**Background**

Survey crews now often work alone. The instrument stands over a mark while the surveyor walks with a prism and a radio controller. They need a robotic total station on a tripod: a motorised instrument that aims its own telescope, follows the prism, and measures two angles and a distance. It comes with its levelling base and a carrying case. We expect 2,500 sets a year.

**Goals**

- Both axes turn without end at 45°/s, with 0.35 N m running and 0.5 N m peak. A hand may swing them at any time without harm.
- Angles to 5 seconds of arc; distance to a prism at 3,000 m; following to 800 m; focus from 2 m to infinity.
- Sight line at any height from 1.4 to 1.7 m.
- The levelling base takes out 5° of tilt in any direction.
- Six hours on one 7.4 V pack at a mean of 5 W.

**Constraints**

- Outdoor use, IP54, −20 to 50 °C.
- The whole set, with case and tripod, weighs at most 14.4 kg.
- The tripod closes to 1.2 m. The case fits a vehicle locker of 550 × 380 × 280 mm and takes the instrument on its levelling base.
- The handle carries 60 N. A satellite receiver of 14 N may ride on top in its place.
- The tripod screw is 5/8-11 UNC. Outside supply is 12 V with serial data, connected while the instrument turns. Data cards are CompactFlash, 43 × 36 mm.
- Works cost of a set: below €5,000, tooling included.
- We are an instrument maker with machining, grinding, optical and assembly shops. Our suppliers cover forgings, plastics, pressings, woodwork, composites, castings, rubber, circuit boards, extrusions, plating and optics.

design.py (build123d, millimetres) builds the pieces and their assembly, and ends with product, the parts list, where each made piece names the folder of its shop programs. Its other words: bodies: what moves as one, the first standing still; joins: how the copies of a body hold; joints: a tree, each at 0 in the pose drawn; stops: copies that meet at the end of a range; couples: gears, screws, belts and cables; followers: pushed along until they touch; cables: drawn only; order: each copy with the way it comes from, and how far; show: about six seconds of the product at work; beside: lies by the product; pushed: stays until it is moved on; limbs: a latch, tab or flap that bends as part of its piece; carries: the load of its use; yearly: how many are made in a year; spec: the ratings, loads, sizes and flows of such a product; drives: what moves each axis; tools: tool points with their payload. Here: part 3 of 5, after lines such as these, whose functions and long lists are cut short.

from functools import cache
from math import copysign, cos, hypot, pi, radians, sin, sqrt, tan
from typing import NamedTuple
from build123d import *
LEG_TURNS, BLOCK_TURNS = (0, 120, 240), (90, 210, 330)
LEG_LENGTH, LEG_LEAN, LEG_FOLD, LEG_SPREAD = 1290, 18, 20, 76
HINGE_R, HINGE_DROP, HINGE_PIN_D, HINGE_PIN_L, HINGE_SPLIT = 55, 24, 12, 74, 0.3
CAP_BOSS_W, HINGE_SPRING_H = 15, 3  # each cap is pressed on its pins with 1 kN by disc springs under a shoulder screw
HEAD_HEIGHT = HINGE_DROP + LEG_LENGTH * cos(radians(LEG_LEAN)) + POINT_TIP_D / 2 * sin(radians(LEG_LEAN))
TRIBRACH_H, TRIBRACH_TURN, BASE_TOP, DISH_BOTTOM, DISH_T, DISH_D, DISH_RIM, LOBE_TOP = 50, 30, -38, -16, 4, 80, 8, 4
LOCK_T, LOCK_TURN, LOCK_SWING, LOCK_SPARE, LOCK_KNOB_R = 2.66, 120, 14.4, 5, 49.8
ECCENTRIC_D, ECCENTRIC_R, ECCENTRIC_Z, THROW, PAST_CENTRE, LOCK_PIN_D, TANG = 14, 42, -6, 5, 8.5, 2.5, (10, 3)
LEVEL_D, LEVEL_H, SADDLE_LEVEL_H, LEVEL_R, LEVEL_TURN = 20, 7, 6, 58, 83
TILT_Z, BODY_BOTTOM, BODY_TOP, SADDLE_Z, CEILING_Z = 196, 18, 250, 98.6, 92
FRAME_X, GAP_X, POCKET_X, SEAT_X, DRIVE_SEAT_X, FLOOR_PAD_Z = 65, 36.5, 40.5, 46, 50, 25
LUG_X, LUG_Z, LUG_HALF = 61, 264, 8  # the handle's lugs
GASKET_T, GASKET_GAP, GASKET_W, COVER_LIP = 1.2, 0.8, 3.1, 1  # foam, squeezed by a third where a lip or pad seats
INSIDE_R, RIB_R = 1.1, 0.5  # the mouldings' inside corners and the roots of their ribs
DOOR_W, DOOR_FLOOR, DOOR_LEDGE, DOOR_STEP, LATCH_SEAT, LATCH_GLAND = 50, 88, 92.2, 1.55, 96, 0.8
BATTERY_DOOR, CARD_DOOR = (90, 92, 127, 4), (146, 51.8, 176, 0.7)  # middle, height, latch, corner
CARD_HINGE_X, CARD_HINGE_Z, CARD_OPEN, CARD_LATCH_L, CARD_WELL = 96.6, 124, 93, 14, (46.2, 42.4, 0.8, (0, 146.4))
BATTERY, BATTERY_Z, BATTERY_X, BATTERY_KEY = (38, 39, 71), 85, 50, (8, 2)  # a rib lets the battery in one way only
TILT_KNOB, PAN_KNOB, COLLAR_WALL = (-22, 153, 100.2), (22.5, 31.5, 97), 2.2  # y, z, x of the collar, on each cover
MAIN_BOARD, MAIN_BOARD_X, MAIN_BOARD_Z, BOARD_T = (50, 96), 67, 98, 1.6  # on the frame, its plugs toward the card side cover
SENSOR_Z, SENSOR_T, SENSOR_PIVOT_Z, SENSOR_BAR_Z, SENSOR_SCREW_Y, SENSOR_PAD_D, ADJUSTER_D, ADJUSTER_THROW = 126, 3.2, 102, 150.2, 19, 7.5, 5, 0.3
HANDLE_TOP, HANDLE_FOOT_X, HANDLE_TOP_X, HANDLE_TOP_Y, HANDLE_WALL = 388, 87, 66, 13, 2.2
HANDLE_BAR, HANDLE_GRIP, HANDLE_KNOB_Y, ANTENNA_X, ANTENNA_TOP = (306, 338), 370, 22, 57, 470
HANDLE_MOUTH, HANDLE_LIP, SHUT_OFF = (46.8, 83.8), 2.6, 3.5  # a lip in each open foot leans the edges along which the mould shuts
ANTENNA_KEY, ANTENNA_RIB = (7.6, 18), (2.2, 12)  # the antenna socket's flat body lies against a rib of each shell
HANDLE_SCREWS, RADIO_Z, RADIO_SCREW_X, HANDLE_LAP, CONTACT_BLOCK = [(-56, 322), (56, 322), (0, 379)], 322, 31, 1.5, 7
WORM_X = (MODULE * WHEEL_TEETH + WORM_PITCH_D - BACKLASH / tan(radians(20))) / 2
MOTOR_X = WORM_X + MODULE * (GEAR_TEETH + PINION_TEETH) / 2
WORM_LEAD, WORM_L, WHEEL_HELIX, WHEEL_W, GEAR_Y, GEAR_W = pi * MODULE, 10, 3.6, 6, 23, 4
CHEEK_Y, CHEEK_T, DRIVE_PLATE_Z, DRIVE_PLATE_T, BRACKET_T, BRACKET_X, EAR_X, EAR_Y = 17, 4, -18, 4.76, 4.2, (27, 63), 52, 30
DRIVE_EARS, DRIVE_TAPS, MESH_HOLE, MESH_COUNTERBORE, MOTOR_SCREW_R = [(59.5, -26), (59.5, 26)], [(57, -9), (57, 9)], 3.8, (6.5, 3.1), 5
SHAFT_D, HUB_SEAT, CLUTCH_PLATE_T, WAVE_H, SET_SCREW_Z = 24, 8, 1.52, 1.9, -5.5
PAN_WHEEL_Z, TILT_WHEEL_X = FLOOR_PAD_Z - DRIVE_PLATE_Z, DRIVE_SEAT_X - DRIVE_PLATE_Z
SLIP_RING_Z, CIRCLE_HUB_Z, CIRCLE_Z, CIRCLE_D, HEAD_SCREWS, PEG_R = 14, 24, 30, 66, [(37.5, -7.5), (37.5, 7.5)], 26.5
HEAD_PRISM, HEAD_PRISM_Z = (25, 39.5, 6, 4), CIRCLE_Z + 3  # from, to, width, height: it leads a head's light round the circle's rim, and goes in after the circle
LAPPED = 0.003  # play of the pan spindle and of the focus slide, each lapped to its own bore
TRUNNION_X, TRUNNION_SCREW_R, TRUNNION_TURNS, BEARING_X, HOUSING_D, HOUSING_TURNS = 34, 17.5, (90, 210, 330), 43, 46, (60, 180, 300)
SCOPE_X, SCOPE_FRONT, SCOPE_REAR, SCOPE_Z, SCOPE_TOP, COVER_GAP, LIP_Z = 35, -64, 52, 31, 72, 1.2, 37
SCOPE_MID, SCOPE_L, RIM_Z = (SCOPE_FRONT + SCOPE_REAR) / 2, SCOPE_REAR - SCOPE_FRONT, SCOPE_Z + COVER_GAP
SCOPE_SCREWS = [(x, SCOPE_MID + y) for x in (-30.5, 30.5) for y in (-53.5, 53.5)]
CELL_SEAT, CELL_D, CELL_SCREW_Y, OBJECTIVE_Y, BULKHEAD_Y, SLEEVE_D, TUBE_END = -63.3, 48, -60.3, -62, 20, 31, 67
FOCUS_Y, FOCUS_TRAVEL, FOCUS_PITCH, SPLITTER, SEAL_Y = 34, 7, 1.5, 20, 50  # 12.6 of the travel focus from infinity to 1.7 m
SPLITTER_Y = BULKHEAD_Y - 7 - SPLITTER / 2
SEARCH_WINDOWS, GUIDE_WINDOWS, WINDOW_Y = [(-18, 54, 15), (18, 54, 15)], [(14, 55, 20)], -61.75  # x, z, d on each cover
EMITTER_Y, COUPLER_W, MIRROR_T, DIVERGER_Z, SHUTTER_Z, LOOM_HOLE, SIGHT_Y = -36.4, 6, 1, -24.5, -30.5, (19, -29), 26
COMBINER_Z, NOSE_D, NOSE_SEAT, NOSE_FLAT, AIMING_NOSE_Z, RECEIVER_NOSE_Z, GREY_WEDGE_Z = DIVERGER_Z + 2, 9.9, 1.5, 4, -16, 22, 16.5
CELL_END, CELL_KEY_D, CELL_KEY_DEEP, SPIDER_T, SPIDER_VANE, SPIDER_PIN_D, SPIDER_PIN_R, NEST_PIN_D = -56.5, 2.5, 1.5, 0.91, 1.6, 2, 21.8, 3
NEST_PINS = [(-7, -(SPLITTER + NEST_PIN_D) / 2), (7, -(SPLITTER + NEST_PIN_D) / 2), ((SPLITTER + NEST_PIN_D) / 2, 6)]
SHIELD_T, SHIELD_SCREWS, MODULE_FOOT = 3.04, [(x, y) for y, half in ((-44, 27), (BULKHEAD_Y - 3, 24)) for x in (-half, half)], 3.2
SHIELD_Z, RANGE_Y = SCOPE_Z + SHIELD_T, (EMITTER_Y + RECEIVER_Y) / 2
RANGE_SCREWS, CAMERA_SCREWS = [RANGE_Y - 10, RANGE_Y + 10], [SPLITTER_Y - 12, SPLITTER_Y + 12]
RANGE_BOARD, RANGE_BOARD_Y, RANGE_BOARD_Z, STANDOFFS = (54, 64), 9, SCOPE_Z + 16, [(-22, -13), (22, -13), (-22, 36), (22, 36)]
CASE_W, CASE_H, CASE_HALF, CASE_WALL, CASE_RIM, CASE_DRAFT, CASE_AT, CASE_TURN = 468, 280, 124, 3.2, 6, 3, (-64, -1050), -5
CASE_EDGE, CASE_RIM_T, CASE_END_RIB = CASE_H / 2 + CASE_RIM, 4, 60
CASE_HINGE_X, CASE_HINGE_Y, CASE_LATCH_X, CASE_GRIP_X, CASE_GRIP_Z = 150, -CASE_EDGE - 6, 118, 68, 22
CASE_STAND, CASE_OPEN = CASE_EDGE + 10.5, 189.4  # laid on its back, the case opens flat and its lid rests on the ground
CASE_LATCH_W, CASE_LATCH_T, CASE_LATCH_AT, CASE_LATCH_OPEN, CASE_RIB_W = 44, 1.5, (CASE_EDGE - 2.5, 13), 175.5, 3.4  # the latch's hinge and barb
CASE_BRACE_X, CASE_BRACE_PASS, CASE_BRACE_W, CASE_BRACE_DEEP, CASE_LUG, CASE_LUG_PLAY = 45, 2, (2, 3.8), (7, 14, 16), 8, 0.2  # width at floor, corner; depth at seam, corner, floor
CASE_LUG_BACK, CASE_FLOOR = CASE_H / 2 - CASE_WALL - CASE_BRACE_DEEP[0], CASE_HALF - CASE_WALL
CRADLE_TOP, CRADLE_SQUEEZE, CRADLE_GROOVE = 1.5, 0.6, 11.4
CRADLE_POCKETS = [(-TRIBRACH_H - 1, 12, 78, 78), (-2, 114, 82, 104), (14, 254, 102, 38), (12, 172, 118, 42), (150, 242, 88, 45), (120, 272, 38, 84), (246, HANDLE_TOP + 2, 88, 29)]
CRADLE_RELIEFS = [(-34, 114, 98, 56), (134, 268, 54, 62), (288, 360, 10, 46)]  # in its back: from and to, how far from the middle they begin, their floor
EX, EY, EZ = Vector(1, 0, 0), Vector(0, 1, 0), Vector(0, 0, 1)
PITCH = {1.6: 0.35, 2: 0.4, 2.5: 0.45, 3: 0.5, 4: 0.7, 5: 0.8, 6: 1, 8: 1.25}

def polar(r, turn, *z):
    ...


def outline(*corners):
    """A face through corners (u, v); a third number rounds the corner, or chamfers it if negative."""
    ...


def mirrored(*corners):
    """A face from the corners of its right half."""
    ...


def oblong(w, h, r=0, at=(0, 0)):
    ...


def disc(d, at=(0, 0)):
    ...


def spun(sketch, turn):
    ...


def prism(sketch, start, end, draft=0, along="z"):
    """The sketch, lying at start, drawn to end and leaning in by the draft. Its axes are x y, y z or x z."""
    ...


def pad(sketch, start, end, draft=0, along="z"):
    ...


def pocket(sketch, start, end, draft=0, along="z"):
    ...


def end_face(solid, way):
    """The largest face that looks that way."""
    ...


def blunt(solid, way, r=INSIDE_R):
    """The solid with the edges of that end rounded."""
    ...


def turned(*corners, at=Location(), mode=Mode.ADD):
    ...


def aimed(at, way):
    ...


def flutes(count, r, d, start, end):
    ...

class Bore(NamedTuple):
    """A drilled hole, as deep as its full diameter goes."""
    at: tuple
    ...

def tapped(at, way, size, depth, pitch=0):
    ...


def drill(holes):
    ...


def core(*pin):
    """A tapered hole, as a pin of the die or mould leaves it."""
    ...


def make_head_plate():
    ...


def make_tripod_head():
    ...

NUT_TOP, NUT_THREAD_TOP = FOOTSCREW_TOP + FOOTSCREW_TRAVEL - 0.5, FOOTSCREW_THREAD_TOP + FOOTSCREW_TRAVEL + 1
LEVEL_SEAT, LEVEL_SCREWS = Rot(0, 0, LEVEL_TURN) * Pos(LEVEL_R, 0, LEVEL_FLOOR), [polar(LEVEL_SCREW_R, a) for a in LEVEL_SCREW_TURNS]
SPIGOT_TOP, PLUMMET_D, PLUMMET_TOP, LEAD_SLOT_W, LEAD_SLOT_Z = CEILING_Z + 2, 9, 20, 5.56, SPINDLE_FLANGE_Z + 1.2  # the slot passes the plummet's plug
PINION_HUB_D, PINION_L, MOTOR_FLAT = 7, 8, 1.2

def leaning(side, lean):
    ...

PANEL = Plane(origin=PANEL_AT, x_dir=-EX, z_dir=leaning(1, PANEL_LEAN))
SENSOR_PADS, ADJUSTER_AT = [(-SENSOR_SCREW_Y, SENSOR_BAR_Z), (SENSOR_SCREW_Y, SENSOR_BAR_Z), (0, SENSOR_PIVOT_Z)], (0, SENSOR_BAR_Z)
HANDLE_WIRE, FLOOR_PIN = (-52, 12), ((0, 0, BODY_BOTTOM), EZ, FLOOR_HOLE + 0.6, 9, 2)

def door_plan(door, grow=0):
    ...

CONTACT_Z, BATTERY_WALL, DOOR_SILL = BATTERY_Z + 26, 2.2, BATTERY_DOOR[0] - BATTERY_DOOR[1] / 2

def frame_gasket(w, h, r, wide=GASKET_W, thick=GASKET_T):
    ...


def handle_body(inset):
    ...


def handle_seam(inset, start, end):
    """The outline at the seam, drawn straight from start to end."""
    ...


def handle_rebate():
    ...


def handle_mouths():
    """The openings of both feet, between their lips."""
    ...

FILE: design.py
def handle_shell(rear):
    side, (rib_t, rib_h) = 1 if rear else -1, ANTENNA_RIB
    with BuildPart() as room:
        add(handle_body(HANDLE_WALL))
        with BuildPart(mode=Mode.SUBTRACT):
            pad(oblong(200, 20, 0, (0, BODY_TOP + HANDLE_LIP - 10)), 30, 0, 1, "y")
            add(handle_mouths(), mode=Mode.SUBTRACT)
        if rear:
            add(handle_rebate())
        pocket(oblong(rib_t, rib_h, 0, (side * (ANTENNA_X - (ANTENNA_KEY[0] + rib_t) / 2 - 0.05), HANDLE_TOP - rib_h / 2)), HANDLE_TOP_Y + 1, 2, 0.6, "y")
        for x in (-LUG_X, LUG_X):
            pocket(disc(17.4, (x, LUG_Z)), 30, HANDLE_KNOB_Y - HANDLE_WALL, 1.5, "y")
            pocket(disc(9, (x, LUG_Z)), 30, LUG_HALF - 0.25, 1, "y")
        for at in HANDLE_SCREWS:
            pocket(disc(10 if rear else 7, at), 20, 0, 1, "y")
        for x in (-RADIO_SCREW_X, RADIO_SCREW_X) if rear else ():
            pocket(disc(5.4, (x, RADIO_Z)), 20, 4, 1, "y")
        if rear:  # the rib that carries the contacts
            pocket(oblong(2.4, 8, 0, (HANDLE_WIRE[0], BODY_TOP + 6)), 30, HANDLE_WIRE[1] + CONTACT_BLOCK / 2, 1, "y")
    with BuildPart() as shell:
        add(handle_body(0))
        add(room.part, mode=Mode.SUBTRACT)
        if not rear:
            add(handle_seam(HANDLE_WALL / 2, -HANDLE_LAP, 0) - handle_seam(HANDLE_WALL, -HANDLE_LAP, 0))
            pocket(oblong(7, 4, 0, (-ANTENNA_X, -2)), HANDLE_TOP - 4, HANDLE_TOP + 1)
        pocket(outline((-2, BODY_TOP - 0.02), (40, BODY_TOP + 0.4), (40, BODY_TOP - 20), (-2, BODY_TOP - 20)), -100, 100, along="x")
        pocket(disc(7, (side * ANTENNA_X, 0)), HANDLE_TOP - 4, HANDLE_TOP + 1)
        for x in (-LUG_X, LUG_X):
            core((x, 28, LUG_Z), -EY, 13, 28 - HANDLE_KNOB_Y, 1.5)
            core((x, HANDLE_KNOB_Y, LUG_Z), -EY, 4.7, HANDLE_KNOB_Y - 7, 0.6)
        for x, z in HANDLE_SCREWS:
            if rear:
                core((x, 20, z), -EY, 6.4, 17.5, 0.8)
                pocket(disc(3.2, (x, z)), 0, 3, along="y")
            else:
                core((x, 0, z), EY, 2.35, 9, 0.6)
        for x in (-RADIO_SCREW_X, RADIO_SCREW_X) if rear else ():
            core((x, 4, RADIO_Z), EY, 1.8, 7, 0.6)
    return shell.part


def make_handle_rear():
    return handle_shell(True)


def make_handle_front():
    return handle_shell(False)


# Telescope

SCOPE_HOLES = ([tapped((*at, side * SCOPE_Z), EZ * -side, 2.5, 6) for side in (-1, 1) for at in SCOPE_SCREWS + SHIELD_SCREWS]
               + [tapped((0, CELL_SCREW_Y, -SCOPE_Z), EZ, 3, 8), Bore((0, CELL_SCREW_Y, SCOPE_Z), -EZ, CELL_KEY_D - 0.02, 8, ream=True)]
               + [Bore((x, BULKHEAD_Y, z), -EY, NEST_PIN_D - 0.02, 7.5, ream=True) for x, z in NEST_PINS]
               + [tapped((side * TRUNNION_X, polar(TRUNNION_SCREW_R, a)[1], -side * polar(TRUNNION_SCREW_R, a)[0]), EX * -side, 3, 6.5) for side in (-1, 1) for a in TRUNNION_TURNS])
TRUNNION_RECESS, CELL_PIN, SLEEVE_PIN = 45, ((0, SCOPE_FRONT, 0), EY, CELL_D - 0.6, 8.5, 1), ((0, SCOPE_REAR, 0), -EY, SLEEVE_D - 0.5, 6, 1.5)


def scope_casting():
    with BuildPart() as body:
        for side in (-1, 1):
            pad(oblong(2 * SCOPE_X, SCOPE_L, 2, (0, SCOPE_MID)), 0, side * SCOPE_Z, 0.8)  # draft from the middle
        for side in (-1, 1):
            pocket(mirrored((30, SCOPE_FRONT + 6.4, 7), (30, BULKHEAD_Y - 5.6, 3)), side * SCOPE_Z, 0, 1.5)
            pocket(mirrored((30, BULKHEAD_Y - 0.3, 3), (30, SCOPE_REAR - 3.6, 11)), side * SCOPE_Z, 0, 1.5)
        for x, y in SHIELD_SCREWS[:2]:
            for side in (-1, 1):
                pad(oblong(11, 6.6, 3, (x + copysign(2.2, x), y)), 0, side * SCOPE_Z, 1.1)
        core(*CELL_PIN)
        core(*SLEEVE_PIN)
    return body.part


def make_telescope_body():
    with BuildPart() as body:
        add(scope_casting())
        pocket(disc(55), SCOPE_FRONT, CELL_SEAT, along="y")
        pocket(disc(CELL_D), SCOPE_FRONT, SCOPE_FRONT + 9, along="y")
        pocket(disc(SLEEVE_D + 0.06), SCOPE_REAR, BULKHEAD_Y, along="y")
        pocket(disc(20), BULKHEAD_Y, BULKHEAD_Y - 8, along="y")
        pocket(disc(20), -SCOPE_X, SCOPE_X, along="x")
        for side in (-1, 1):
            pocket(disc(TRUNNION_RECESS), side * TRUNNION_X, side * SCOPE_X, along="x")
        drill(SCOPE_HOLES)
    return body.part


SHIELD_HOLES = ([tapped((0, y, 0), EZ, 2, SHIELD_T + 1) for y in RANGE_SCREWS + CAMERA_SCREWS] + [Bore((*at, 0), EZ, 2.7, SHIELD_T + 1) for at in SHIELD_SCREWS]
                + [Bore((*at, 0), EZ, 4.2, SHIELD_T + 1) for at in STANDOFFS])


def shield_blank():
    with BuildPart() as shield:
        pad(oblong(2 * SCOPE_X - 8.4, SCOPE_L - 8.8, 0, (0, SCOPE_MID)), 0, SHIELD_T)
        for x, y in SCOPE_SCREWS:
            pocket(oblong(17.8, 17.8, 5.8, (x * 1.09, SCOPE_MID + (y - SCOPE_MID) * 1.05)), 0, SHIELD_T)
        for d, at in ((13, (0, RANGE_Y)), (13, (0, SPLITTER_Y)), (12, LOOM_HOLE), (12, (-LOOM_HOLE[0], LOOM_HOLE[1]))):
            pocket(disc(d, at), 0, SHIELD_T)
    return shield.part


def make_shield():
    with BuildPart() as shield:
        add(shield_blank())
        drill(SHIELD_HOLES)
    return shield.part


SCOPE_SCREW_SEAT, SCOPE_GASKET_T = RIM_Z + 2.6, 1.8


def make_telescope_gasket():
    return frame_gasket(2 * SCOPE_X - 1, SCOPE_L - 1, 2, 2.4, SCOPE_GASKET_T)


def scope_cover(windows):
    with BuildPart() as room:
        pad(oblong(2 * SCOPE_X - 7.6, SCOPE_L - 8, 2.5, (0, SCOPE_MID)), RIM_Z, SCOPE_TOP - 2, 1.2)
        for x, y in SCOPE_SCREWS:
            pocket(oblong(17.4, 17.4, 5, (x * 1.09, SCOPE_MID + (y - SCOPE_MID) * 1.05)), SCOPE_TOP - 1, RIM_Z, 0.8)
            fillet([e for e in room.edges(Select.NEW) if e.bounding_box().size.Z > 1], INSIDE_R + 0.2)
        fillet(end_face(room.part, EZ).edges(), INSIDE_R)
    with BuildPart() as cover:
        pad(oblong(2 * SCOPE_X - 3.6, SCOPE_L - 4, 4.5, (0, SCOPE_MID)), RIM_Z, SCOPE_TOP, 1.2)
        fillet(cover.edges().group_by(Axis.Z)[-1], 2.5)
        pad(oblong(2 * SCOPE_X - 0.8, SCOPE_L - 0.8, 2, (0, SCOPE_MID)), RIM_Z, LIP_Z, 2)
        add(room.part, mode=Mode.SUBTRACT)
        for x, y in SCOPE_SCREWS:
            flute = oblong(12, 12, 3, (x * 1.09, SCOPE_MID + (y - SCOPE_MID) * 1.05))
            pocket(flute, SCOPE_TOP, SCOPE_SCREW_SEAT, 0.6)
            pocket(disc(2.9, (x, y)), RIM_Z, LIP_Z)
            pad(oblong(2.6, 3, 0.6, (x - copysign(3.3, x), y)), RIM_Z, SCOPE_Z, 3)  # it seats on these pads, and so sets the gasket's squeeze
        for x, z, d in windows:
            pocket(disc(d, (x, z)), SCOPE_FRONT, SCOPE_FRONT + 7, along="y")
    return cover.part


def make_search_cover():
    return scope_cover(SEARCH_WINDOWS)


def make_guide_cover():
    with BuildPart() as cover:
        add(scope_cover(GUIDE_WINDOWS))
        pocket(disc(2.9, (0, SIGHT_Y)), SCOPE_TOP - 3, SCOPE_TOP)
    return cover.part


# Turned pieces of the telescope: z runs along the sight line toward the eye

LENS_FRONT, RING_SLOT = OBJECTIVE_Y - 8, 0.8


SPIDER_PINS, CELL_KEY_W, CELL_KEY_END = [(x, 0) for x in (-SPIDER_PIN_R, SPIDER_PIN_R)], CELL_KEY_D + 0.02, CELL_SCREW_Y - 0.5

CELL_HOLES = [Bore((*at, CELL_END), -EZ, SPIDER_PIN_D - 0.02, 3.6, ream=True) for at in SPIDER_PINS]
SPIDER_HOLES = [Bore((*SPIDER_PINS[0], SPIDER_T), -EZ, SPIDER_PIN_D + 0.01, SPIDER_T + 1, ream=True)]
SPIDER_WINDOWS = [(COUPLER_W + 0.02, COUPLER_W + 0.02, (0, 0)), (SPIDER_PIN_D + 0.4, SPIDER_PIN_D + 0.01, SPIDER_PINS[1])]  # for the bar, and a slot for the second dowel


def make_objective_cell():
    with BuildPart() as cell:
        turned((48, -82), (54, -82, -0.8), (54, CELL_SEAT), (CELL_D - 0.03, CELL_SEAT), (CELL_D - 0.03, CELL_END, -0.3), (40, CELL_END), (40, OBJECTIVE_Y), (42.1, OBJECTIVE_Y),
               (42.1, LENS_FRONT + 2), (44, LENS_FRONT + 2), (44, -78))
        pocket(oblong(CELL_KEY_W, 10 + CELL_KEY_W, CELL_KEY_W / 2, (0, CELL_KEY_END + 5)), CELL_KEY_DEEP - CELL_D / 2, -CELL_D, along="y")
        drill(CELL_HOLES)
    return cell.part


def spider_blank():
    with BuildPart() as spider:
        pad(oblong(2 * SPIDER_PIN_R, SPIDER_VANE), 0, SPIDER_T)
        pad(oblong(COUPLER_W + 2.6, COUPLER_W + 2.6, 1), 0, SPIDER_T)
        for at in SPIDER_PINS:
            pad(oblong(4.1, 4.1, 1.2, at), 0, SPIDER_T)
        for w, h, at in SPIDER_WINDOWS:
            pocket(oblong(w - 0.25, h - 0.25, 0.5, at), 0, SPIDER_T)
    return spider.part


def make_mirror_spider():
    with BuildPart() as spider:
        add(spider_blank())
        for w, h, at in SPIDER_WINDOWS:
            pocket(oblong(w, h, 0, at), 0, SPIDER_T)
        drill(SPIDER_HOLES)
    return spider.part


def make_lens_ring():
    with BuildPart() as ring:
        turned((39.6, LENS_FRONT - 4, -0.3), (44, LENS_FRONT - 4, -0.3), (44, LENS_FRONT, -0.3), (39.6, LENS_FRONT))
        pocket(oblong(50, 1.6), LENS_FRONT - 4, LENS_FRONT - 4 + RING_SLOT)
    return ring.part


FOCUS_PIN_D, TUBE_BORE, TUBE_THREAD = 2.5, 15, 60.6
SLIDE_D = TUBE_BORE - 2 * LAPPED


def make_focus_tube():
    with BuildPart() as tube:
        turned((TUBE_BORE, BULKHEAD_Y - 7), (20, BULKHEAD_Y - 7, -0.6), (20, BULKHEAD_Y - 1.6), (18.6, BULKHEAD_Y - 1.6), (18.6, BULKHEAD_Y), (23, BULKHEAD_Y), (23, BULKHEAD_Y + 2),
               (20, BULKHEAD_Y + 2), (20, TUBE_THREAD - 1.6), (18.6, TUBE_THREAD - 1.6), (18.6, TUBE_THREAD), (20, TUBE_THREAD), (20, TUBE_END, -0.6), (TUBE_BORE, TUBE_END, -0.4))
        pocket(oblong(FOCUS_PIN_D + 0.08, 2 * FOCUS_TRAVEL + FOCUS_PIN_D + 0.08, FOCUS_PIN_D / 2 + 0.04, (0, FOCUS_Y)), 0, 12, along="x")
    return tube.part


FOCUS_NUT_HOLES, FOCUS_SLIDE_HOLES = [Bore((13, 0, FOCUS_Y), -EX, FOCUS_PIN_D - 0.02, 4, ream=True)], [Bore((TUBE_BORE / 2, 0, FOCUS_Y), -EX, FOCUS_PIN_D - 0.02, 3, ream=True)]


def make_focus_nut():
    with BuildPart() as nut:
        turned((20.06, FOCUS_Y - 4, -0.3), (26, FOCUS_Y - 4, -0.9), (26, FOCUS_Y + 4, -0.9), (20.06, FOCUS_Y + 4, -0.3))
        drill(FOCUS_NUT_HOLES)
    return nut.part


def make_focus_slide():
    with BuildPart() as slide:
        turned((13.06, FOCUS_Y - 7), (SLIDE_D, FOCUS_Y - 7, -0.3), (SLIDE_D, FOCUS_Y + 7, -0.3), (11.6, FOCUS_Y + 7), (11.6, FOCUS_Y - 4), (13.06, FOCUS_Y - 4))
        drill(FOCUS_SLIDE_HOLES)
    return slide.part


SLEEVE_BORE_END, SLEEVE_END, FOCUS_RING_D, FOCUS_RING_Y, DIOPTRE_D, DIOPTRE_Y, EYEPIECE_D = 48, 60, 58.4, 53, 32.4, (68.8, 79), 24
BARREL_END, DIOPTRE_SEAL_Y, DIOPTRE_PITCH, DIOPTRE_TRAVEL = 76.5, 73.6, 0.75, 0.5  # 0.25 either way is 5 dioptres
# The reticle's cell is rolled upright by two holes in its back, then centred and clamped by four screws under the dioptre ring
RETICLE_D, RETICLE_Y, RETICLE_CELL_D, CHAMBER_D, CHAMBER_END = 12, 70, 16.6, 17.6, 72
BARREL_HOLES = [tapped(polar((EYEPIECE_D - 0.3) / 2, a, RETICLE_Y - 0.2), -Vector(polar(1, a)), 2, 4.2) for a in range(0, 360, 90)]
RETICLE_CELL_HOLES = [Bore((x, 0, CHAMBER_END - 0.1), -EZ, 1.5, 1) for x in (-6.5, 6.5)]


def make_focus_sleeve():
    with BuildPart() as sleeve:
        turned((26, BULKHEAD_Y + 0.08), (SLEEVE_D, BULKHEAD_Y + 0.08, -0.6), (SLEEVE_D, SEAL_Y - 1), (SLEEVE_D - 2.4, SEAL_Y - 1), (SLEEVE_D - 2.4, SEAL_Y + 1), (SLEEVE_D, SEAL_Y + 1),
               (SLEEVE_D, SLEEVE_END, -0.5), (20.06, SLEEVE_END, -0.3), (20.06, SLEEVE_BORE_END, -0.4), (26, SLEEVE_BORE_END))
    return sleeve.part


def make_focus_ring():
    with BuildPart() as ring:
        turned((FOCUS_RING_D - 5, FOCUS_RING_Y), (FOCUS_RING_D, FOCUS_RING_Y), (FOCUS_RING_D - 0.6, 64, 3), (36, 67.4), (29, 67.4), (28.8, SLEEVE_END), (SLEEVE_D + 0.1, SLEEVE_END),
               (SLEEVE_D + 0.3, FOCUS_RING_Y), (35, FOCUS_RING_Y), (35.6, 64.8, 0.8), (FOCUS_RING_D - 5.5, 62, 0.8))
        flutes(60, FOCUS_RING_D / 2 + 0.4, 1.8, 67, FOCUS_RING_Y)
    return ring.part


def make_eyepiece_barrel():
    nose, seal = EYEPIECE_D - 0.3, DIOPTRE_SEAL_Y
    with BuildPart() as barrel:
        turned((20, SLEEVE_END + 0.08), (28, SLEEVE_END + 0.08, -0.3), (28, 68), (nose, 68), (nose, seal - 1), (21.8, seal - 1), (21.8, seal + 1), (nose, seal + 1),
               (nose, BARREL_END, -0.4), (16, BARREL_END), (16, CHAMBER_END), (CHAMBER_D, CHAMBER_END), (CHAMBER_D, TUBE_END), (20, TUBE_END))
        drill(BARREL_HOLES)
    return barrel.part


def make_reticle_cell():
    with BuildPart() as cell:
        turned((RETICLE_D + 0.06, TUBE_END), (RETICLE_CELL_D, TUBE_END), (RETICLE_CELL_D, CHAMBER_END - 0.1, -0.2), (10, CHAMBER_END - 0.1), (10, RETICLE_Y), (RETICLE_D + 0.06, RETICLE_Y))
        drill(RETICLE_CELL_HOLES)
    return cell.part


EYEPIECE_FRONT, EYEPIECE_HEAD = CHAMBER_END + 0.8, BARREL_END + DIOPTRE_TRAVEL


def make_eyepiece_cell():
    with BuildPart() as cell:
        turned((12.06, EYEPIECE_FRONT), (16, EYEPIECE_FRONT, -0.5), (16, EYEPIECE_HEAD - 1.1), (14.9, EYEPIECE_HEAD - 1.1), (14.9, EYEPIECE_HEAD), (EYEPIECE_D, EYEPIECE_HEAD),
               (EYEPIECE_D, 82, -1), (11, 82), (8, 80), (8, 79), (12.06, 79))
    return cell.part


def make_dioptre_ring():
    start, end = DIOPTRE_Y
    with BuildPart() as ring:
        turned((EYEPIECE_D + 0.28, start), (DIOPTRE_D, start), (DIOPTRE_D - 0.4, end - 3.5), (28, end), (EYEPIECE_D + 0.08, end))
        flutes(24, DIOPTRE_D / 2 + 0.1, 2.6, end, start)
    return ring.part


# Case

def case_body(inset):
    with BuildPart() as body:
        pad(oblong(CASE_W - 2 * inset, CASE_H - 2 * inset, 48 - inset), 0, CASE_HALF - inset, CASE_DRAFT)
        fillet(body.edges().group_by(Axis.Z)[-1], 28 - inset)
    return body.part


CASE_PIN_HALF, CASE_KNUCKLE = 18, 8.8
CASE_KNUCKLES = [(CASE_HINGE_X + side * CASE_PIN_HALF, CASE_HINGE_X + side * (CASE_KNUCKLE + 0.4)) for side in (-1, 1)] + [(-CASE_HINGE_X - CASE_KNUCKLE, -CASE_HINGE_X + CASE_KNUCKLE)]
TRAY_PIN_HOLES, LID_PIN_HOLES = ([Bore((CASE_HINGE_X + CASE_PIN_HALF, CASE_HINGE_Y, 0), -EX, d, 2 * CASE_PIN_HALF + 0.5), Bore((-CASE_HINGE_X - CASE_KNUCKLE, CASE_HINGE_Y, 0), EX, d, 2 * CASE_KNUCKLE + 0.5)]
                                 for d in (3.9, 4.2))
LATCH_PIN_HALF = CASE_LATCH_W / 2 + CASE_RIB_W + 0.1
LATCH_PIN_HOLES = [Bore((x + side * LATCH_PIN_HALF, *CASE_LATCH_AT), EX * -side, 2.9, CASE_RIB_W + 0.5) for x in (-CASE_LATCH_X, CASE_LATCH_X) for side in (-1, 1)]
CASE_GRIP = Plane(origin=(0, CASE_H / 2 - CASE_GRIP_Z * tan(radians(CASE_DRAFT)), CASE_GRIP_Z), x_dir=EX, z_dir=leaning(1, CASE_DRAFT))
CASE_GRIP_HOLES = [Bore(tuple(CASE_GRIP.from_local_coords((x, 0, 0))), -CASE_GRIP.z_dir, 4.5, CASE_WALL + 1) for x in (-CASE_GRIP_X, CASE_GRIP_X)]


def case_inside(z):
    return CASE_H / 2 - CASE_WALL - abs(z) * tan(radians(CASE_DRAFT))


def brace_room(gap=0):
    """All that lies within the free edge of a rib that runs round the shell."""
    _, at_corner, at_floor = CASE_BRACE_DEEP
    z = CASE_FLOOR - at_floor
    return mirrored((CASE_LUG_BACK - gap, -CASE_LUG), (case_inside(z) - at_corner - gap, z - gap, at_corner - gap))


def wall_rib(side):
    return prism(oblong(CASE_BRACE_W[1], 40, 0, (0, side * (CASE_H / 2 - 20))), CASE_HALF, -CASE_LUG, 0.52)


def case_rib(slabs, room):
    lug = [(case_inside(z) - CASE_LUG_PLAY - lead_in, z) for z, lead_in in ((-CASE_LUG, 2), (-CASE_LUG / 2, 0), (0, 0))]
    with BuildSketch() as section:
        add(mirrored((case_inside(0) + 0.5, 0), (case_inside(CASE_FLOOR) + 0.5, CASE_FLOOR + 0.5, 25)))
        add(outline((0, 0), (0, -CASE_LUG), *lug))
        add(room, mode=Mode.SUBTRACT)
    with BuildPart() as rib:
        add(slabs)
        add(prism(section.faces().sort_by(Axis.X)[-1], -CASE_BRACE_X, CASE_BRACE_X, along="x"), mode=Mode.INTERSECT)
    return rib.part


def case_ribs():
    brace = case_rib([wall_rib(-1), wall_rib(1), prism(oblong(CASE_BRACE_W[0], CASE_H), CASE_HALF, CASE_HALF - 40, 0.6)], brace_room())
    under_latch = case_rib([wall_rib(1)], mirrored((CASE_LUG_BACK, -CASE_LUG), (CASE_LUG_BACK - 1.5, CASE_FLOOR)))
    return [Pos(side * x - CASE_BRACE_PASS, 0, 0) * rib for rib, x in ((brace, CASE_BRACE_X), (under_latch, CASE_LATCH_X)) for side in (-1, 1)]


@cache
def case_moulding():
    with BuildPart() as shell:
        add(case_body(0))
        pad(oblong(CASE_W + 2 * CASE_RIM, CASE_H + 2 * CASE_RIM, 48 + CASE_RIM), 0, CASE_RIM_T, 3)
        for x in (-CASE_LATCH_X, CASE_LATCH_X):
            pad(oblong(CASE_LATCH_W - 2, 2, 0, (x, CASE_EDGE - 1.3)), CASE_RIM_T, CASE_RIM_T + 0.6, 35)
            for side in (-1, 1):  # ribs that carry and guard a latch
                pad(oblong(CASE_RIB_W, 12.4, 1, (x + side * (LATCH_PIN_HALF - CASE_RIB_W / 2), CASE_EDGE - 4)), 0, 30, 0.6)
        for x in (-1, 1):  # ribs on the ends
            for y in (-CASE_END_RIB, 0, CASE_END_RIB):
                pad(oblong(13, CASE_RIB_W, 1, (x * (CASE_W / 2 - 2), y)), 0, 60, 0.6)
        for x in (-120, 115):  # feet, which pass those of the other half
            pad(oblong(3.6, 23, 1, (x, -CASE_STAND + 11.5)), 0, 75, 0.6)
        for start, end in CASE_KNUCKLES:
            pad(disc(8, (CASE_HINGE_Y, 0)), start, end, along="x")
            pad(oblong(abs(end - start), 8, 0, ((start + end) / 2, CASE_HINGE_Y + 4)), 0, 3)
        add(case_body(CASE_WALL), mode=Mode.SUBTRACT)
        add(case_ribs())
        with BuildPart(mode=Mode.SUBTRACT):  # groove of the seal
            pad(oblong(CASE_W + 4, CASE_H + 4, 50), 0, 1)
            pocket(oblong(CASE_W - 4, CASE_H - 4, 46), 0, 1)
    return shell.part


def make_case_lid():
    with BuildPart() as lid:
        add(case_moulding())
        drill(LID_PIN_HOLES)
    return lid.part


def make_case_tray():
    with BuildPart() as tray:
        add(case_moulding())
        drill(TRAY_PIN_HOLES + LATCH_PIN_HOLES + CASE_GRIP_HOLES)
    return tray.part


def latch_section():
    """About its pin, z toward the tray. The hook pulls on a line above the pin, so that a load shuts it; its ramp draws the lid onto the seal, and its barb springs 0.5 over the lid's bead."""
    under, rim = CASE_EDGE - CASE_LATCH_AT[0] + 0.3, -CASE_LATCH_AT[1] - CASE_RIM_T
    top, hook = under + CASE_LATCH_T, rim - 0.6
    back = hook - 2.2
    with BuildSketch() as section:
        add(outline((0, 0), (0, -3.2), (under, -5), (under, hook), (0.6, hook), (-0.1, rim - 0.1), (-0.7, rim - 0.1), (-3, hook - 1.3), (-3, back, 0.4), (under, back, 1), (under + 1, back - 9, 0.7),
                    (top + 1, back - 9, 0.7), (top, back), (top, -1, 3), (2.2, 2.2)))
        add(disc(6.4))
    return section.face()


def make_case_latch():
    with BuildPart() as latch:
        for side in (-1, 1):
            pad(latch_section(), 0, side * CASE_LATCH_W / 2, 0.5, "x")
            core((side * CASE_LATCH_W / 2, 0, 0), EX * -side, 3.5, CASE_LATCH_W / 2, 0.52)
    return latch.part


def make_cradle():
    """The same in tray and lid, and pushed into each."""
    middle = (HANDLE_TOP - TRIBRACH_H) / 2
    with BuildPart() as cradle:
        add(Pos(0, 0, -CRADLE_SQUEEZE) * case_body(CASE_WALL - CRADLE_SQUEEZE))
        pocket(oblong(CASE_W, CASE_H), -1, CRADLE_TOP)
        for low, high, half, deep in CRADLE_POCKETS:
            pocket(oblong(high - low + 2, 2 * half + 2, 6, ((low + high) / 2 - middle, 0)), CRADLE_TOP, deep, 1)
        for side in (-1, 1):
            for low, high, start, floor in CRADLE_RELIEFS:
                pocket(oblong(high - low, CASE_H / 2 + 20, 6, ((low + high) / 2 - middle, side * (start + CASE_H / 4 + 10))), CASE_HALF, floor, 1.5)
            pocket(oblong(ANTENNA_TOP - HANDLE_TOP + 6, 11.5, 4, (140, side * 110)), CRADLE_TOP, 12, 1)  # for the antenna
            for x in (-CASE_GRIP_X, CASE_GRIP_X):
                pocket(oblong(16, 22, 4, (x, side * CASE_H / 2)), CRADLE_TOP, CASE_GRIP_Z + 9, 3)
            with BuildPart(mode=Mode.SUBTRACT):  # grooves for the shell's ribs and the other half's lugs
                pad(oblong(CRADLE_GROOVE, CASE_H + 10, 0, (side * CASE_BRACE_X, 0)), CASE_HALF, CRADLE_TOP, 0.8)
                pocket(brace_room(1), -CASE_W / 2, CASE_W / 2, along="x")
            for x in (-CASE_LATCH_X, CASE_LATCH_X):
                pocket(oblong(CRADLE_GROOVE, 20, 0, (x, side * (CASE_LUG_BACK + 7))), CASE_HALF, CRADLE_TOP, 0.8)
    return cradle.part


def make_case_handle():
    with BuildPart() as handle:
        pad(mirrored((CASE_GRIP_X + 12, 0), (CASE_GRIP_X + 8, 36, 12)), 0, 12, 2, "y")
        pad(mirrored((CASE_GRIP_X + 12, 0), (CASE_GRIP_X + 8, 36, 12)), 0, -12, 2, "y")
        for side in (-1, 1):
            pocket(mirrored((CASE_GRIP_X - 10, -5), (CASE_GRIP_X - 13, 24, 8)), side * 12, 0, 2, "y")
        for x in (-CASE_GRIP_X, CASE_GRIP_X):
            pocket(disc(4, (x, 0)), 0, 14)
    return handle.part


# Standard parts

def screw(d, length, head, high, socket=0):
    with BuildPart() as part:
        turned((0, -length), (d, -length, -0.1 * d), (d, 0), (head, 0), (head, high, -0.1 * d if socket else 0.6 * high), (0, high))
        if socket:
            pocket(outline(*[polar(socket / sqrt(3), a) for a in range(0, 360, 60)]), high, high / 2)
    return part.part


def cap_screw(d, length):
    return screw(d, length, *{1.6: (3, 1.6, 1.5), 2: (3.8, 2, 1.5), 2.5: (4.5, 2.5, 2), 3: (5.5, 3, 2.5), 4: (7, 4, 3), 6: (10, 6, 5)}[d])


def tapping_screw(d, length):
    return screw(d, length, *{2.2: (4.2, 1.8), 2.9: (5.5, 2.4), 4.2: (8, 3.1)}[d])


def sunk_screw(d, length, wood=False):
    head = d * (2 if wood else 2.24)
    with BuildPart() as part:
        tip = [(0.3, -length), (d, -length + 1.2 * d)] if wood else [(d, -length, -0.1 * d)]
        turned((0, -length), *tip, (d, -(head - d) / 2), (head, 0), (0, 0))
        pocket(outline(*[polar(0.36 * d, a) for a in range(0, 360, 60)]), 0, -0.35 * d)
    return part.part


def rod(d, start, end):
    with BuildPart() as part:
        turned((0, start), (d, start, -0.08 * min(d, 4)), (d, end, -0.08 * min(d, 4)), (0, end))
    return part.part


def ring(bore, outside, start, end):
    with BuildPart() as part:
        turned((bore, start), (outside, start), (outside, end), (bore, end))
    return part.part


def nut(d, flats, high):
    with BuildPart() as part:
        pad(outline(*[polar(flats / sqrt(3), a) for a in range(0, 360, 60)]), 0, high)
        pocket(disc(d), 0, high)
    return part.part


def wave_spring(bore, outside, thick, waves=3):
    wave = (WAVE_H - thick) / 2
    rims = [Edge.make_spline([polar(d / 2, a, wave + wave * cos(radians(waves * a))) for a in range(0, 360, 5)], periodic=True) for d in (bore, outside)]
    with BuildPart() as spring:
        extrude(Face.make_surface_from_curves(*rims), amount=thick, dir=EZ)
    return spring.part


def e_clip(groove, thick, outside, mouth):
    with BuildPart() as clip:
        add(ring(groove, outside, 0, thick))
        pocket(oblong(outside, mouth, 0, (outside / 2, 0)), 0, thick)
    return clip.part


def o_ring(bore, cord):
    with BuildPart() as seal:
        Torus((bore + cord) / 2, cord / 2)
    return seal.part


def sealing_screw(plain, ring_d, cord, z):
    """A screw with an O-ring in a groove under its head, as it is squeezed."""
    with BuildPart() as part:
        add(plain)
        add(Pos(0, 0, z) * o_ring(ring_d - cord, cord))
    return part.part


def make_adjuster():
    with BuildPart() as adjuster:
        add(rod(2.98, -5.5, 0.3))
        pad(disc(ADJUSTER_D, (0, -ADJUSTER_THROW)), 0, SENSOR_T + 2)
        pocket(oblong(0.8, ADJUSTER_D + 1), SENSOR_T + 2, SENSOR_T + 1)
    return adjuster.part


def make_wing_screw():
    with BuildPart() as wing:
        turned((0, -16), (8, -16), (8, 0), (16, 0), (12.5, 10), (0, 10))
        pad(mirrored((0, 9), (6, 9), (10, 20, 3), (19.5, 20, 5), (19.5, 9, 6), (7, 1)), -2.2, 2.2, along="y")
    return wing.part


def make_latch():
    with BuildPart() as latch:
        turned((0, -8), (4, -8, -0.4), (4, 0), (10, 0), (10, 3.6, -0.5), (0, 3.6))
        pad(mirrored((4.8, 3), (2.5, 9.5, 1.5)), -1.4, 1.4, along="y")
    return latch.part


def make_turn_latch():
    with BuildPart() as latch:
        turned((0, -5), (4, -5, -0.4), (4, 1), (0, 1))
        pad(oblong(CARD_LATCH_L, 3.6, 1.7), 0, 6)
        chamfer(latch.faces().sort_by(Axis.Z)[-1].edges(), 0.6)
    return latch.part


def make_door_seal():
    path = door_plan(BATTERY_DOOR, -DOOR_STEP / 2).outer_wire()
    with BuildPart() as seal:
        sweep(Plane(origin=path @ 0, z_dir=path % 0).location * disc(2), path)
    return seal.part


def make_handle_knob():
    with BuildPart() as knob:
        turned((0, -20), (4, -20, -0.4), (4, 0), (12, 0), (12, 5.5, 1.2), (0, 5.5))
    return knob.part


def make_end_cap():
    with BuildPart() as cap:
        deep = NUT_TOP + 0.6 - LOBE_TOP
        turned((11.94, 0), (15, 0), (15, deep + 1.2, 1), (0, deep + 1.2), (0, deep), (11.94, deep))
    return cap.part


def shoulder_screw(d, length, m, thread_l, neck, neck_l, head, high, key):
    """The shoulder's end lies on z = 0, the thread below it."""
    with BuildPart() as part:
        turned((0, -thread_l), (m, -thread_l, -0.6 * PITCH[m]), (m, -neck_l), (neck, -neck_l), (neck, 0), (d, 0, -0.03 * d), (d, length), (head, length),
               (head, length + high, -0.04 * head), (0, length + high))
        pocket(outline(*[polar(key / sqrt(3), a) for a in range(0, 360, 60)]), length + high, length + high / 2)
    return part.part


def make_hinge_spring():
    """Three disc springs 16 x 8.2 x 0.9, rim to rim, as they are squeezed."""
    with BuildPart() as stack:
        turned((16, 0), (16, 0.85), (12, 0.95), (16, 1.1), (16, 2.85), (8.2, HINGE_SPRING_H), (8.2, 2.15), (12, 2.05), (8.2, 1.9), (8.2, 0.15))
    return stack.part


def nylon_tipped(length):
    """A set screw M3; the end of its tip lies on z = 0."""
    with BuildPart() as part:
        turned((0, 0), (1.5, 0, -0.1), (1.5, 0.75), (3, 0.75, -0.3), (3, length, -0.3), (0, length))
        pocket(outline(*[polar(1.5 / sqrt(3), a) for a in range(0, 360, 60)]), length, length - 1.8)
    return part.part


def make_plunger():
    """The tip of its ball lies on z = 0."""
    with BuildPart() as plunger:
        turned((0, 0.4), (4, 0.4, -0.5), (4, 9.4, -0.4), (0, 9.4))
        with Locations((0, 0, 1.25)):
            Sphere(1.25)
        pocket(oblong(5, 0.6), 9.4, 8.4)
    return plunger.part


LARGE_WASHER_HOLE = 4.3  # hole
LARGE_WASHER_D = 12  # outer diameter
LARGE_WASHER_T = 1  # thickness


def make_large_washer_washer():
    with BuildPart() as washer:
        Cylinder(LARGE_WASHER_D / 2, LARGE_WASHER_T, align=(Align.CENTER, Align.CENTER, Align.MIN))
        fillet(washer.edges().filter_by(GeomType.CIRCLE).sort_by(Axis.Z)[-1], 0.2 * LARGE_WASHER_T)  # the punch rolls one edge over
        Hole(LARGE_WASHER_HOLE / 2)
    return washer.part


THRUST_BORE = 17  # bore of the shaft washer
THRUST_OD = 30  # outside diameter of the housing washer
THRUST_H = 9  # height
THRUST_HB = 18  # bore of the housing washer, clear of the shaft
THRUST_R = 0.3  # smallest corner radius of the washers
THRUST_BALL = 4.762  # ball diameter
THRUST_N = 13  # balls


def thrust_helper(bore, outside):
    with BuildPart() as washer:
        Cylinder(outside / 2, (THRUST_H - 0.55 * THRUST_BALL) / 2, align=(Align.CENTER, Align.CENTER, Align.MIN))
        Cylinder(bore / 2, THRUST_H, mode=Mode.SUBTRACT)
        fillet(washer.edges().filter_by(GeomType.CIRCLE).group_by(Axis.Z)[0], THRUST_R)
        with Locations((0, 0, THRUST_H / 2 + 0.02 * THRUST_BALL - 0.02)):
            Torus((THRUST_BORE + THRUST_OD) / 4, 0.52 * THRUST_BALL, mode=Mode.SUBTRACT)  # the groove that the balls run in
    return washer.part


def make_thrust_housing_washer():
    return thrust_helper(THRUST_HB, THRUST_OD)


def make_thrust_balls():
    with BuildPart() as balls:
        Cylinder((THRUST_BORE + THRUST_OD) / 4 + 0.58 * THRUST_BALL, 0.35 * THRUST_BALL)  # the cage
        Cylinder((THRUST_BORE + THRUST_OD) / 4 - 0.58 * THRUST_BALL, THRUST_H, mode=Mode.SUBTRACT)
        with PolarLocations((THRUST_BORE + THRUST_OD) / 4, THRUST_N):
            Sphere(THRUST_BALL / 2)
    return Pos(0, 0, THRUST_H / 2) * balls.part


def make_thrust_shaft_washer():
    return Location((0, 0, THRUST_H), (180, 0, 0)) * thrust_helper(THRUST_BORE, THRUST_OD - 0.2)


def tilt_bearing_ring(seat, land, track):
    with BuildPart() as race:
        turned((seat, 0, -0.3), (land, 0), (land, 2), (track, 3.5), (land, 5), (land, 7), (seat, 7, -0.3))
    return race.part


def make_worm_bearing_outer():
    with BuildPart() as outer:
        turned((5.6, 0), (10, 0, -0.15), (10, 3), (11.5, 3), (11.5, 4), (5.6, 4))
    return outer.part


# Bought units

def make_motor():
    with BuildPart() as motor:
        turned((0, -26), (17, -26, -0.5), (17, 0, -0.3), (6, 0), (6, 1.5), (3.1, 1.5), (3.1, -20), (0, -20))
        for y in (-MOTOR_SCREW_R, MOTOR_SCREW_R):
            pocket(disc(1.6, (0, y)), 0, -3)
    return motor.part


def make_motor_rotor():
    end = GEAR_Y - CHEEK_Y + PINION_L
    with BuildPart() as rotor:
        add(rod(2.99, -19.9, end))
        pocket(oblong(2, 4, 0, (MOTOR_FLAT + 1, 0)), end - 5, end)
    return rotor.part


def make_slip_ring_stator():
    with BuildPart() as stator:
        add(ring(32.1, 44, 0, 9.8))
        pad(oblong(7, 10, 2, (0, PEG_R - 1.5)), 0, 1.5)
        pocket(disc(2.96, (0, PEG_R)), 0, 1.5)  # a springy tab, pushed onto the peg
    return stator.part


def make_read_head():
    start, end, width, high = HEAD_PRISM
    top = HEAD_PRISM_Z + high
    with BuildPart() as head:
        pad(oblong(7.6, 22, 2.5, (HEAD_SCREWS[0][0], 0)), 0, 3)
        pad(outline((34, 3), (41, 3), (41, top), (34, top), (34, CIRCLE_Z - 1), (start, CIRCLE_Z - 1), (start, CIRCLE_Z - 5), (34, CIRCLE_Z - 5)), -4.2, 4.2, along="y")
        pocket(oblong(end - start, width + 0.04, 0, ((start + end) / 2, 0)), HEAD_PRISM_Z, top)
        for at in HEAD_SCREWS:
            pocket(disc(2.9, at), 0, 3)
    return head.part


def make_read_head_prism():
    start, end, width, high = HEAD_PRISM
    with BuildPart() as glass:
        pad(outline((start, HEAD_PRISM_Z), (end, HEAD_PRISM_Z), (end - high, HEAD_PRISM_Z + high), (start + high, HEAD_PRISM_Z + high)), -width / 2, width / 2, along="y")
    return glass.part


SENSOR_HOLES = [(y, SENSOR_Z - z) for y, z in SENSOR_PADS]


def make_tilt_sensor():
    bar, pivot = SENSOR_HOLES[0][1], SENSOR_HOLES[2][1]
    with BuildPart() as sensor:  # light source, oil cell between two lenses, line array
        pad(oblong(2 * SENSOR_SCREW_Y + 7, 7, 2, (0, bar)), 0, SENSOR_T)
        pad(oblong(15, pivot - bar + 4.5, 2, (0, (pivot + bar + 4.5) / 2)), 0, SENSOR_T)
        pad(oblong(24, 18, 2), 0, 20)
        pad(disc(13, (0, 10.5)), -19, 19, along="y")
        for d, at in zip((3.9, 3.9, 4), SENSOR_HOLES):
            pocket(disc(d, at), 0, SENSOR_T)
        pocket(oblong(ADJUSTER_D + 0.02, 12, ADJUSTER_D / 2, (0, bar - 3)), 0, SENSOR_T)
    return sensor.part


def make_outlet():
    with BuildPart() as outlet:
        turned((0, -16), (8.94, -16), (8.94, 0), (11, 0), (11, 1.5, -0.4), (7, 1.5), (7, -5), (0, -5))
    return outlet.part


def level_body(high, window):
    with BuildPart() as level:
        turned((0, 0), (LEVEL_D - 0.4, 0), (LEVEL_D - 0.4, high, -0.4), (window + 1, high), (window, high - 0.8), (0, high - 0.8))
    return level.part


def make_level():
    with BuildPart() as level:
        add(level_body(LEVEL_H, 14))
        for at in LEVEL_SCREWS:
            pocket(disc(2, at), 0, 4.5)
    return level.part


def make_saddle_level():
    with BuildPart() as level:
        add(level_body(SADDLE_LEVEL_H, 8.6))
        for at in LEVEL_SCREWS:
            pocket(disc(2.4, at), 0, SADDLE_LEVEL_H)
            pocket(disc(4, at), SADDLE_LEVEL_H - 2, SADDLE_LEVEL_H)
    return level.part


def block(w, h, start, end, r=1):
    with BuildPart() as part:
        pad(oblong(w, h, r), start, end)
    return part.part


def make_battery_contacts():
    with BuildPart() as contacts:
        pad(oblong(19.9, 7.9, 1), -BATTERY_WALL, 0)
        pad(oblong(24, 11, 1), -BATTERY_WALL - 1, -BATTERY_WALL)
    return contacts.part


def make_battery():
    with BuildPart() as battery:
        add(blunt(prism(oblong(*BATTERY[1:], 4), 0, BATTERY[0]), -EZ, 1.5))
        pocket(oblong(BATTERY_KEY[1] + 1, 6.4, 0, (BATTERY_KEY[0], -BATTERY[2] / 2)), 0, BATTERY[0])
        pad(oblong(2, 24, 0.9), BATTERY[0], BATTERY[0] + 5.5)  # the tab that it is drawn out by
    return battery.part


def make_card_reader():
    with BuildPart() as reader:  # takes a CompactFlash card, 42.8 wide, 36.4 long and 3.3 thick, when the door is open
        pad(oblong(45, 26, 1), -8, 0)
        pocket(oblong(43, 22.5, 0, (0, 1.75)), -7.5, -4.1)
    return reader.part


def make_handle_socket():
    with BuildPart() as socket:
        turned((0, -4.5), (6, -4.5, -0.3), (6, 0), (8, 0), (8, 1), (0, 1))
    return socket.part


def make_handle_plug():
    with BuildPart() as plug:
        pad(oblong(CONTACT_BLOCK, CONTACT_BLOCK, 0.5), 1.8, 10)
        for at in oblong(3.6, 3.6).vertices():
            pad(disc(1, tuple(at)), 1, 1.8)
    return plug.part


def make_encoder_body():
    with BuildPart() as body:
        pad(oblong(12, 13.2, 1.5), -6.5, 0)
        pad(oblong(6, 15.4), -10, -4.8)
        pad(disc(7), 0, 7)
        pocket(disc(5.1), -3, 7)
    return body.part


def make_encoder_shaft():
    with BuildPart() as shaft:
        turned((0, -2.4), (5, -2.4), (5, 7.55), (6, 7.55), (6, 15, -0.5), (0, 15))
        pocket(oblong(8, 3, 0, (0, 3)), 8, 15)
    return shaft.part


def make_radio():
    with BuildPart() as radio:
        pad(oblong(2 * RADIO_SCREW_X + 8, 22, 2), 0, 1.6)
        pad(oblong(2 * RADIO_SCREW_X - 8, 20, 1), 1.6, 8)
        for x in (-RADIO_SCREW_X, RADIO_SCREW_X):
            pocket(disc(2.4, (x, 0)), 0, 1.6)
    return radio.part


SOCKET_FLANGE, SOCKET_UNDER = 1.2, -HANDLE_WALL - 0.35


def make_antenna_socket():
    with BuildPart() as socket:
        pad(oblong(*ANTENNA_KEY, 0.5), SOCKET_UNDER - 5, SOCKET_UNDER)
        turned((0, SOCKET_UNDER), (6.95, SOCKET_UNDER), (6.95, 0), (11.5, 0), (11.5, SOCKET_FLANGE), (0, SOCKET_FLANGE))
        pocket(disc(5), SOCKET_FLANGE, SOCKET_UNDER - 2.5)
    return socket.part


def make_antenna():
    tip, foot = ANTENNA_TOP - HANDLE_TOP, SOCKET_FLANGE
    with BuildPart() as antenna:
        turned((0, -4), (5, -4, -0.5), (5, foot), (11.5, foot), (11.5, 22, -1), (9.5, 23), (8, tip, 3), (0, tip))
    return antenna.part


def make_objective():
    with BuildPart() as lens:
        pad(disc(42), LENS_FRONT, OBJECTIVE_Y)
        with BuildSketch(Plane.XZ):
            with BuildLine():
                TangentArc((0, LENS_FRONT - 3.4), (19.6, LENS_FRONT), tangent=(1, 0))
                Polyline((19.6, LENS_FRONT), (0, LENS_FRONT), (0, LENS_FRONT - 3.4))
            make_face()
        revolve(axis=Axis.Z)
    return lens.part


MIRROR_AT = Plane(origin=(0, EMITTER_Y, 0), x_dir=EX, z_dir=(0, 1, 1)).location


def make_coupling_mirror():
    half = COUPLER_W / 2
    with BuildPart() as bar:
        pad(outline((OBJECTIVE_Y, -half), (EMITTER_Y + half, -half), (EMITTER_Y - half, half), (OBJECTIVE_Y, half)), -half, half, along="x")
    return bar.part


def nose_plan(play=0, y=0):
    """A module's nose, with the flat that keys what is pushed onto it."""
    return (disc(NOSE_D + 2 * play, (0, y)) - oblong(4, NOSE_D, 0, (-NOSE_FLAT - play - 2, y))).face()


def make_shutter():
    """It sits on the emitter's nose, and has a seat for the diverging lens and a nest for the combiner."""
    with BuildPart() as shutter:
        pad(oblong(18, 12, 1, (3, 0)), SHUTTER_Z, COMBINER_Z + 1)
        pocket(spun(nose_plan(0.02), 180), SHUTTER_Z, SHUTTER_Z + NOSE_SEAT)
        pocket(disc(4), SHUTTER_Z, DIVERGER_Z)
        pocket(disc(COUPLER_W + 0.04), DIVERGER_Z, COMBINER_Z)
        pocket(oblong(COUPLER_W + 0.04, COUPLER_W + 0.04), COMBINER_Z, COMBINER_Z + 1)
    return shutter.part


def make_grey_wedge():
    with BuildPart() as wedge:
        pad(oblong(20, 12, 2, (-4, 0)), GREY_WEDGE_Z, RECEIVER_NOSE_Z + NOSE_SEAT)
        pocket(nose_plan(0.02), RECEIVER_NOSE_Z, RECEIVER_NOSE_Z + NOSE_SEAT)
        pocket(disc(5), GREY_WEDGE_Z, RECEIVER_NOSE_Z)
    return wedge.part


def make_aiming_emitter():
    with BuildPart() as emitter:
        add(make_shield_module(SPLITTER_Y, CAMERA_SCREWS, 13, 9, SHIELD_Z + AIMING_NOSE_Z))
        pocket(disc(3, (0, -SHIELD_Z - COMBINER_Z - COUPLER_W / 2)), SPLITTER_Y - NOSE_D, SPLITTER_Y - 3, along="y")
    return emitter.part


def make_shield_module(y, screws, w, high, inside):
    """An emitter, receiver or camera at y: its nose passes through the shield."""
    with BuildPart() as module:
        pad(oblong(w, w, 2, (0, y)), 0, high)
        pad(oblong(8, screws[1] - screws[0] + 6.4, 2, (0, sum(screws) / 2)), 0, MODULE_FOOT)
        pad(nose_plan(y=y), -inside, 0)
        for at in screws:
            pocket(disc(3.2, (0, at)), 0, MODULE_FOOT)
    return module.part


def make_lamp_unit(windows):
    """The lenses behind a cover's windows, on their common foot."""
    with BuildPart() as unit:
        left, right = windows[0][0] - 6, windows[-1][0] + 6
        pad(oblong(right - left, 7, 1, ((left + right) / 2, -53.5)), SHIELD_Z, windows[0][1])
        for x, z, d in windows:
            pad(disc(d - 3, (x, z)), -57.6, -36, along="y")
    return unit.part


def make_window(d):
    with BuildPart() as window:
        turned((0, -0.2), (d - 3, -0.2), (d - 3, -0.8), (d + 1.4, -0.8, -0.3), (d + 1.4, 0), (d - 0.06, 0), (d - 0.06, 3), (0, 3))
    return window.part

def make_sight():
    with BuildPart() as sight:
        pad(oblong(11, 20, 2), 0, 1.5)
        pad(oblong(5, 14, 1), 1.5, 5)
        pad(disc(8.4, (0, 7.5)), -13, 13, along="y")
        pocket(disc(5, (0, 7.5)), 9, 13, along="y")
        pocket(disc(2.5), 0, 5)
    return sight.part


# Places

TRIPOD = Pos(0, 0, HEAD_HEIGHT)
LEGS = [TRIPOD * Rot(0, 0, a) * Pos(0, -HINGE_R, -HINGE_DROP) * Rot(-LEG_LEAN, 0, 0) for a in LEG_TURNS]
STATION = TRIPOD * Pos(0, 0, TRIBRACH_H)
TRIBRACH = STATION * Rot(0, 0, TRIBRACH_TURN)
SIDES = BATTERY_SIDE, CARD_SIDE = [STATION, STATION * Rot(0, 0, 180)]
KEYPAD = STATION * PANEL.location
SCOPE = STATION * Pos(0, 0, TILT_Z)
Z_TO_Y = Rot(-90, 0, 0)
SIGHT_LINE = SCOPE * Z_TO_Y
DECKS = UPPER, LOWER = [SCOPE, SCOPE * Rot(0, 180, 0)]
MODULE_SEATS = [deck * Pos(0, y, SHIELD_Z + MODULE_FOOT) for deck in DECKS for y in RANGE_SCREWS + CAMERA_SCREWS]
TRUNNIONS = [SCOPE * Rot(0, 90, 0), SCOPE * Rot(0, -90, 0)]
DRIVES = [STATION * Pos(0, 0, PAN_WHEEL_Z) * Rot(0, 0, 180), TRUNNIONS[0] * Pos(0, 0, TILT_WHEEL_X)]
CIRCLES = [STATION * Pos(0, 0, CEILING_Z) * Rot(180, 0, 0), TRUNNIONS[1] * Pos(0, 0, SEAT_X)]
WORMS = [drive * Pos(WORM_X, 0, 0) * Z_TO_Y for drive in DRIVES]
MOTORS = [drive * Pos(MOTOR_X, CHEEK_Y, 0) * Z_TO_Y for drive in DRIVES]
COLLARS = [side * Pos(x, y, z) * Plane.YZ.location for side, (y, z, x) in ((CARD_SIDE, PAN_KNOB), (BATTERY_SIDE, TILT_KNOB))]
MAIN_BOARD_AT = CARD_SIDE * Plane(origin=(MAIN_BOARD_X, 0, MAIN_BOARD_Z), x_dir=EY, z_dir=EX).location
SENSOR_AT = STATION * Plane(origin=(-SEAT_X, 0, SENSOR_Z), x_dir=EY, z_dir=-EX).location
RADIO_AT = STATION * Pos(0, 4, RADIO_Z) * Plane.XZ.location
ECCENTRIC_AT = TRIBRACH * Rot(0, 0, LOCK_TURN) * Pos(ECCENTRIC_R, 0, ECCENTRIC_Z) * Plane.YZ.location
LEVELS = [TRIBRACH * LEVEL_SEAT * Rot(0, 0, 180), STATION * Pos(0, 0, SPIGOT_TOP)]
FUSE_AT, FOOT_PLUG_AT = [TRIBRACH * Rot(0, 0, a) * Pos(30, 0, 4.5) for a in (28, 115)]
CASE = Pos(*CASE_AT, CASE_STAND) * Rot(0, 0, CASE_TURN)
CASE_LID, CASE_TRAY = CASE * Rot(90, 0, 0), CASE * Rot(0, 0, 180) * Rot(90, 0, 0)
CASE_LATCHES = [CASE_TRAY * Pos(x, *CASE_LATCH_AT) for x in (CASE_LATCH_X, -CASE_LATCH_X)]
FLIP, SQUEEZED = Rot(180, 0, 0), Pos(0, 0, (GASKET_GAP - GASKET_T) / 2)
BATTERY_LATCH, CARD_LATCH = [s * Pos(LATCH_SEAT, 0, door[2]) * Rot(0, 90, 0) for s, door in zip(SIDES, (BATTERY_DOOR, CARD_DOOR))]


def over(hole, lift=0):
    """The place of a screw whose head lies so far above a hole's mouth."""
    return aimed(Vector(hole.at) - hole.way * lift, -hole.way)


def copies(piece, places):
    return [place * piece for place in places]


if __name__ == "__main__":
    m25x8, m3x6, m3x8, m3x10 = cap_screw(2.5, 8), cap_screw(3, 6), cap_screw(3, 8), cap_screw(3, 10)
    sealed_m4, small_tapping, shield_top = sealing_screw(sunk_screw(4, 10), 5.6, 1, -1.02), tapping_screw(2.2, 6.5), Pos(0, 0, SHIELD_Z)
    assembly = Compound(children=[
        TRIPOD * make_tripod_head(),  # Tripod head-1
        TRIPOD * make_head_plate(),  # Head plate-1
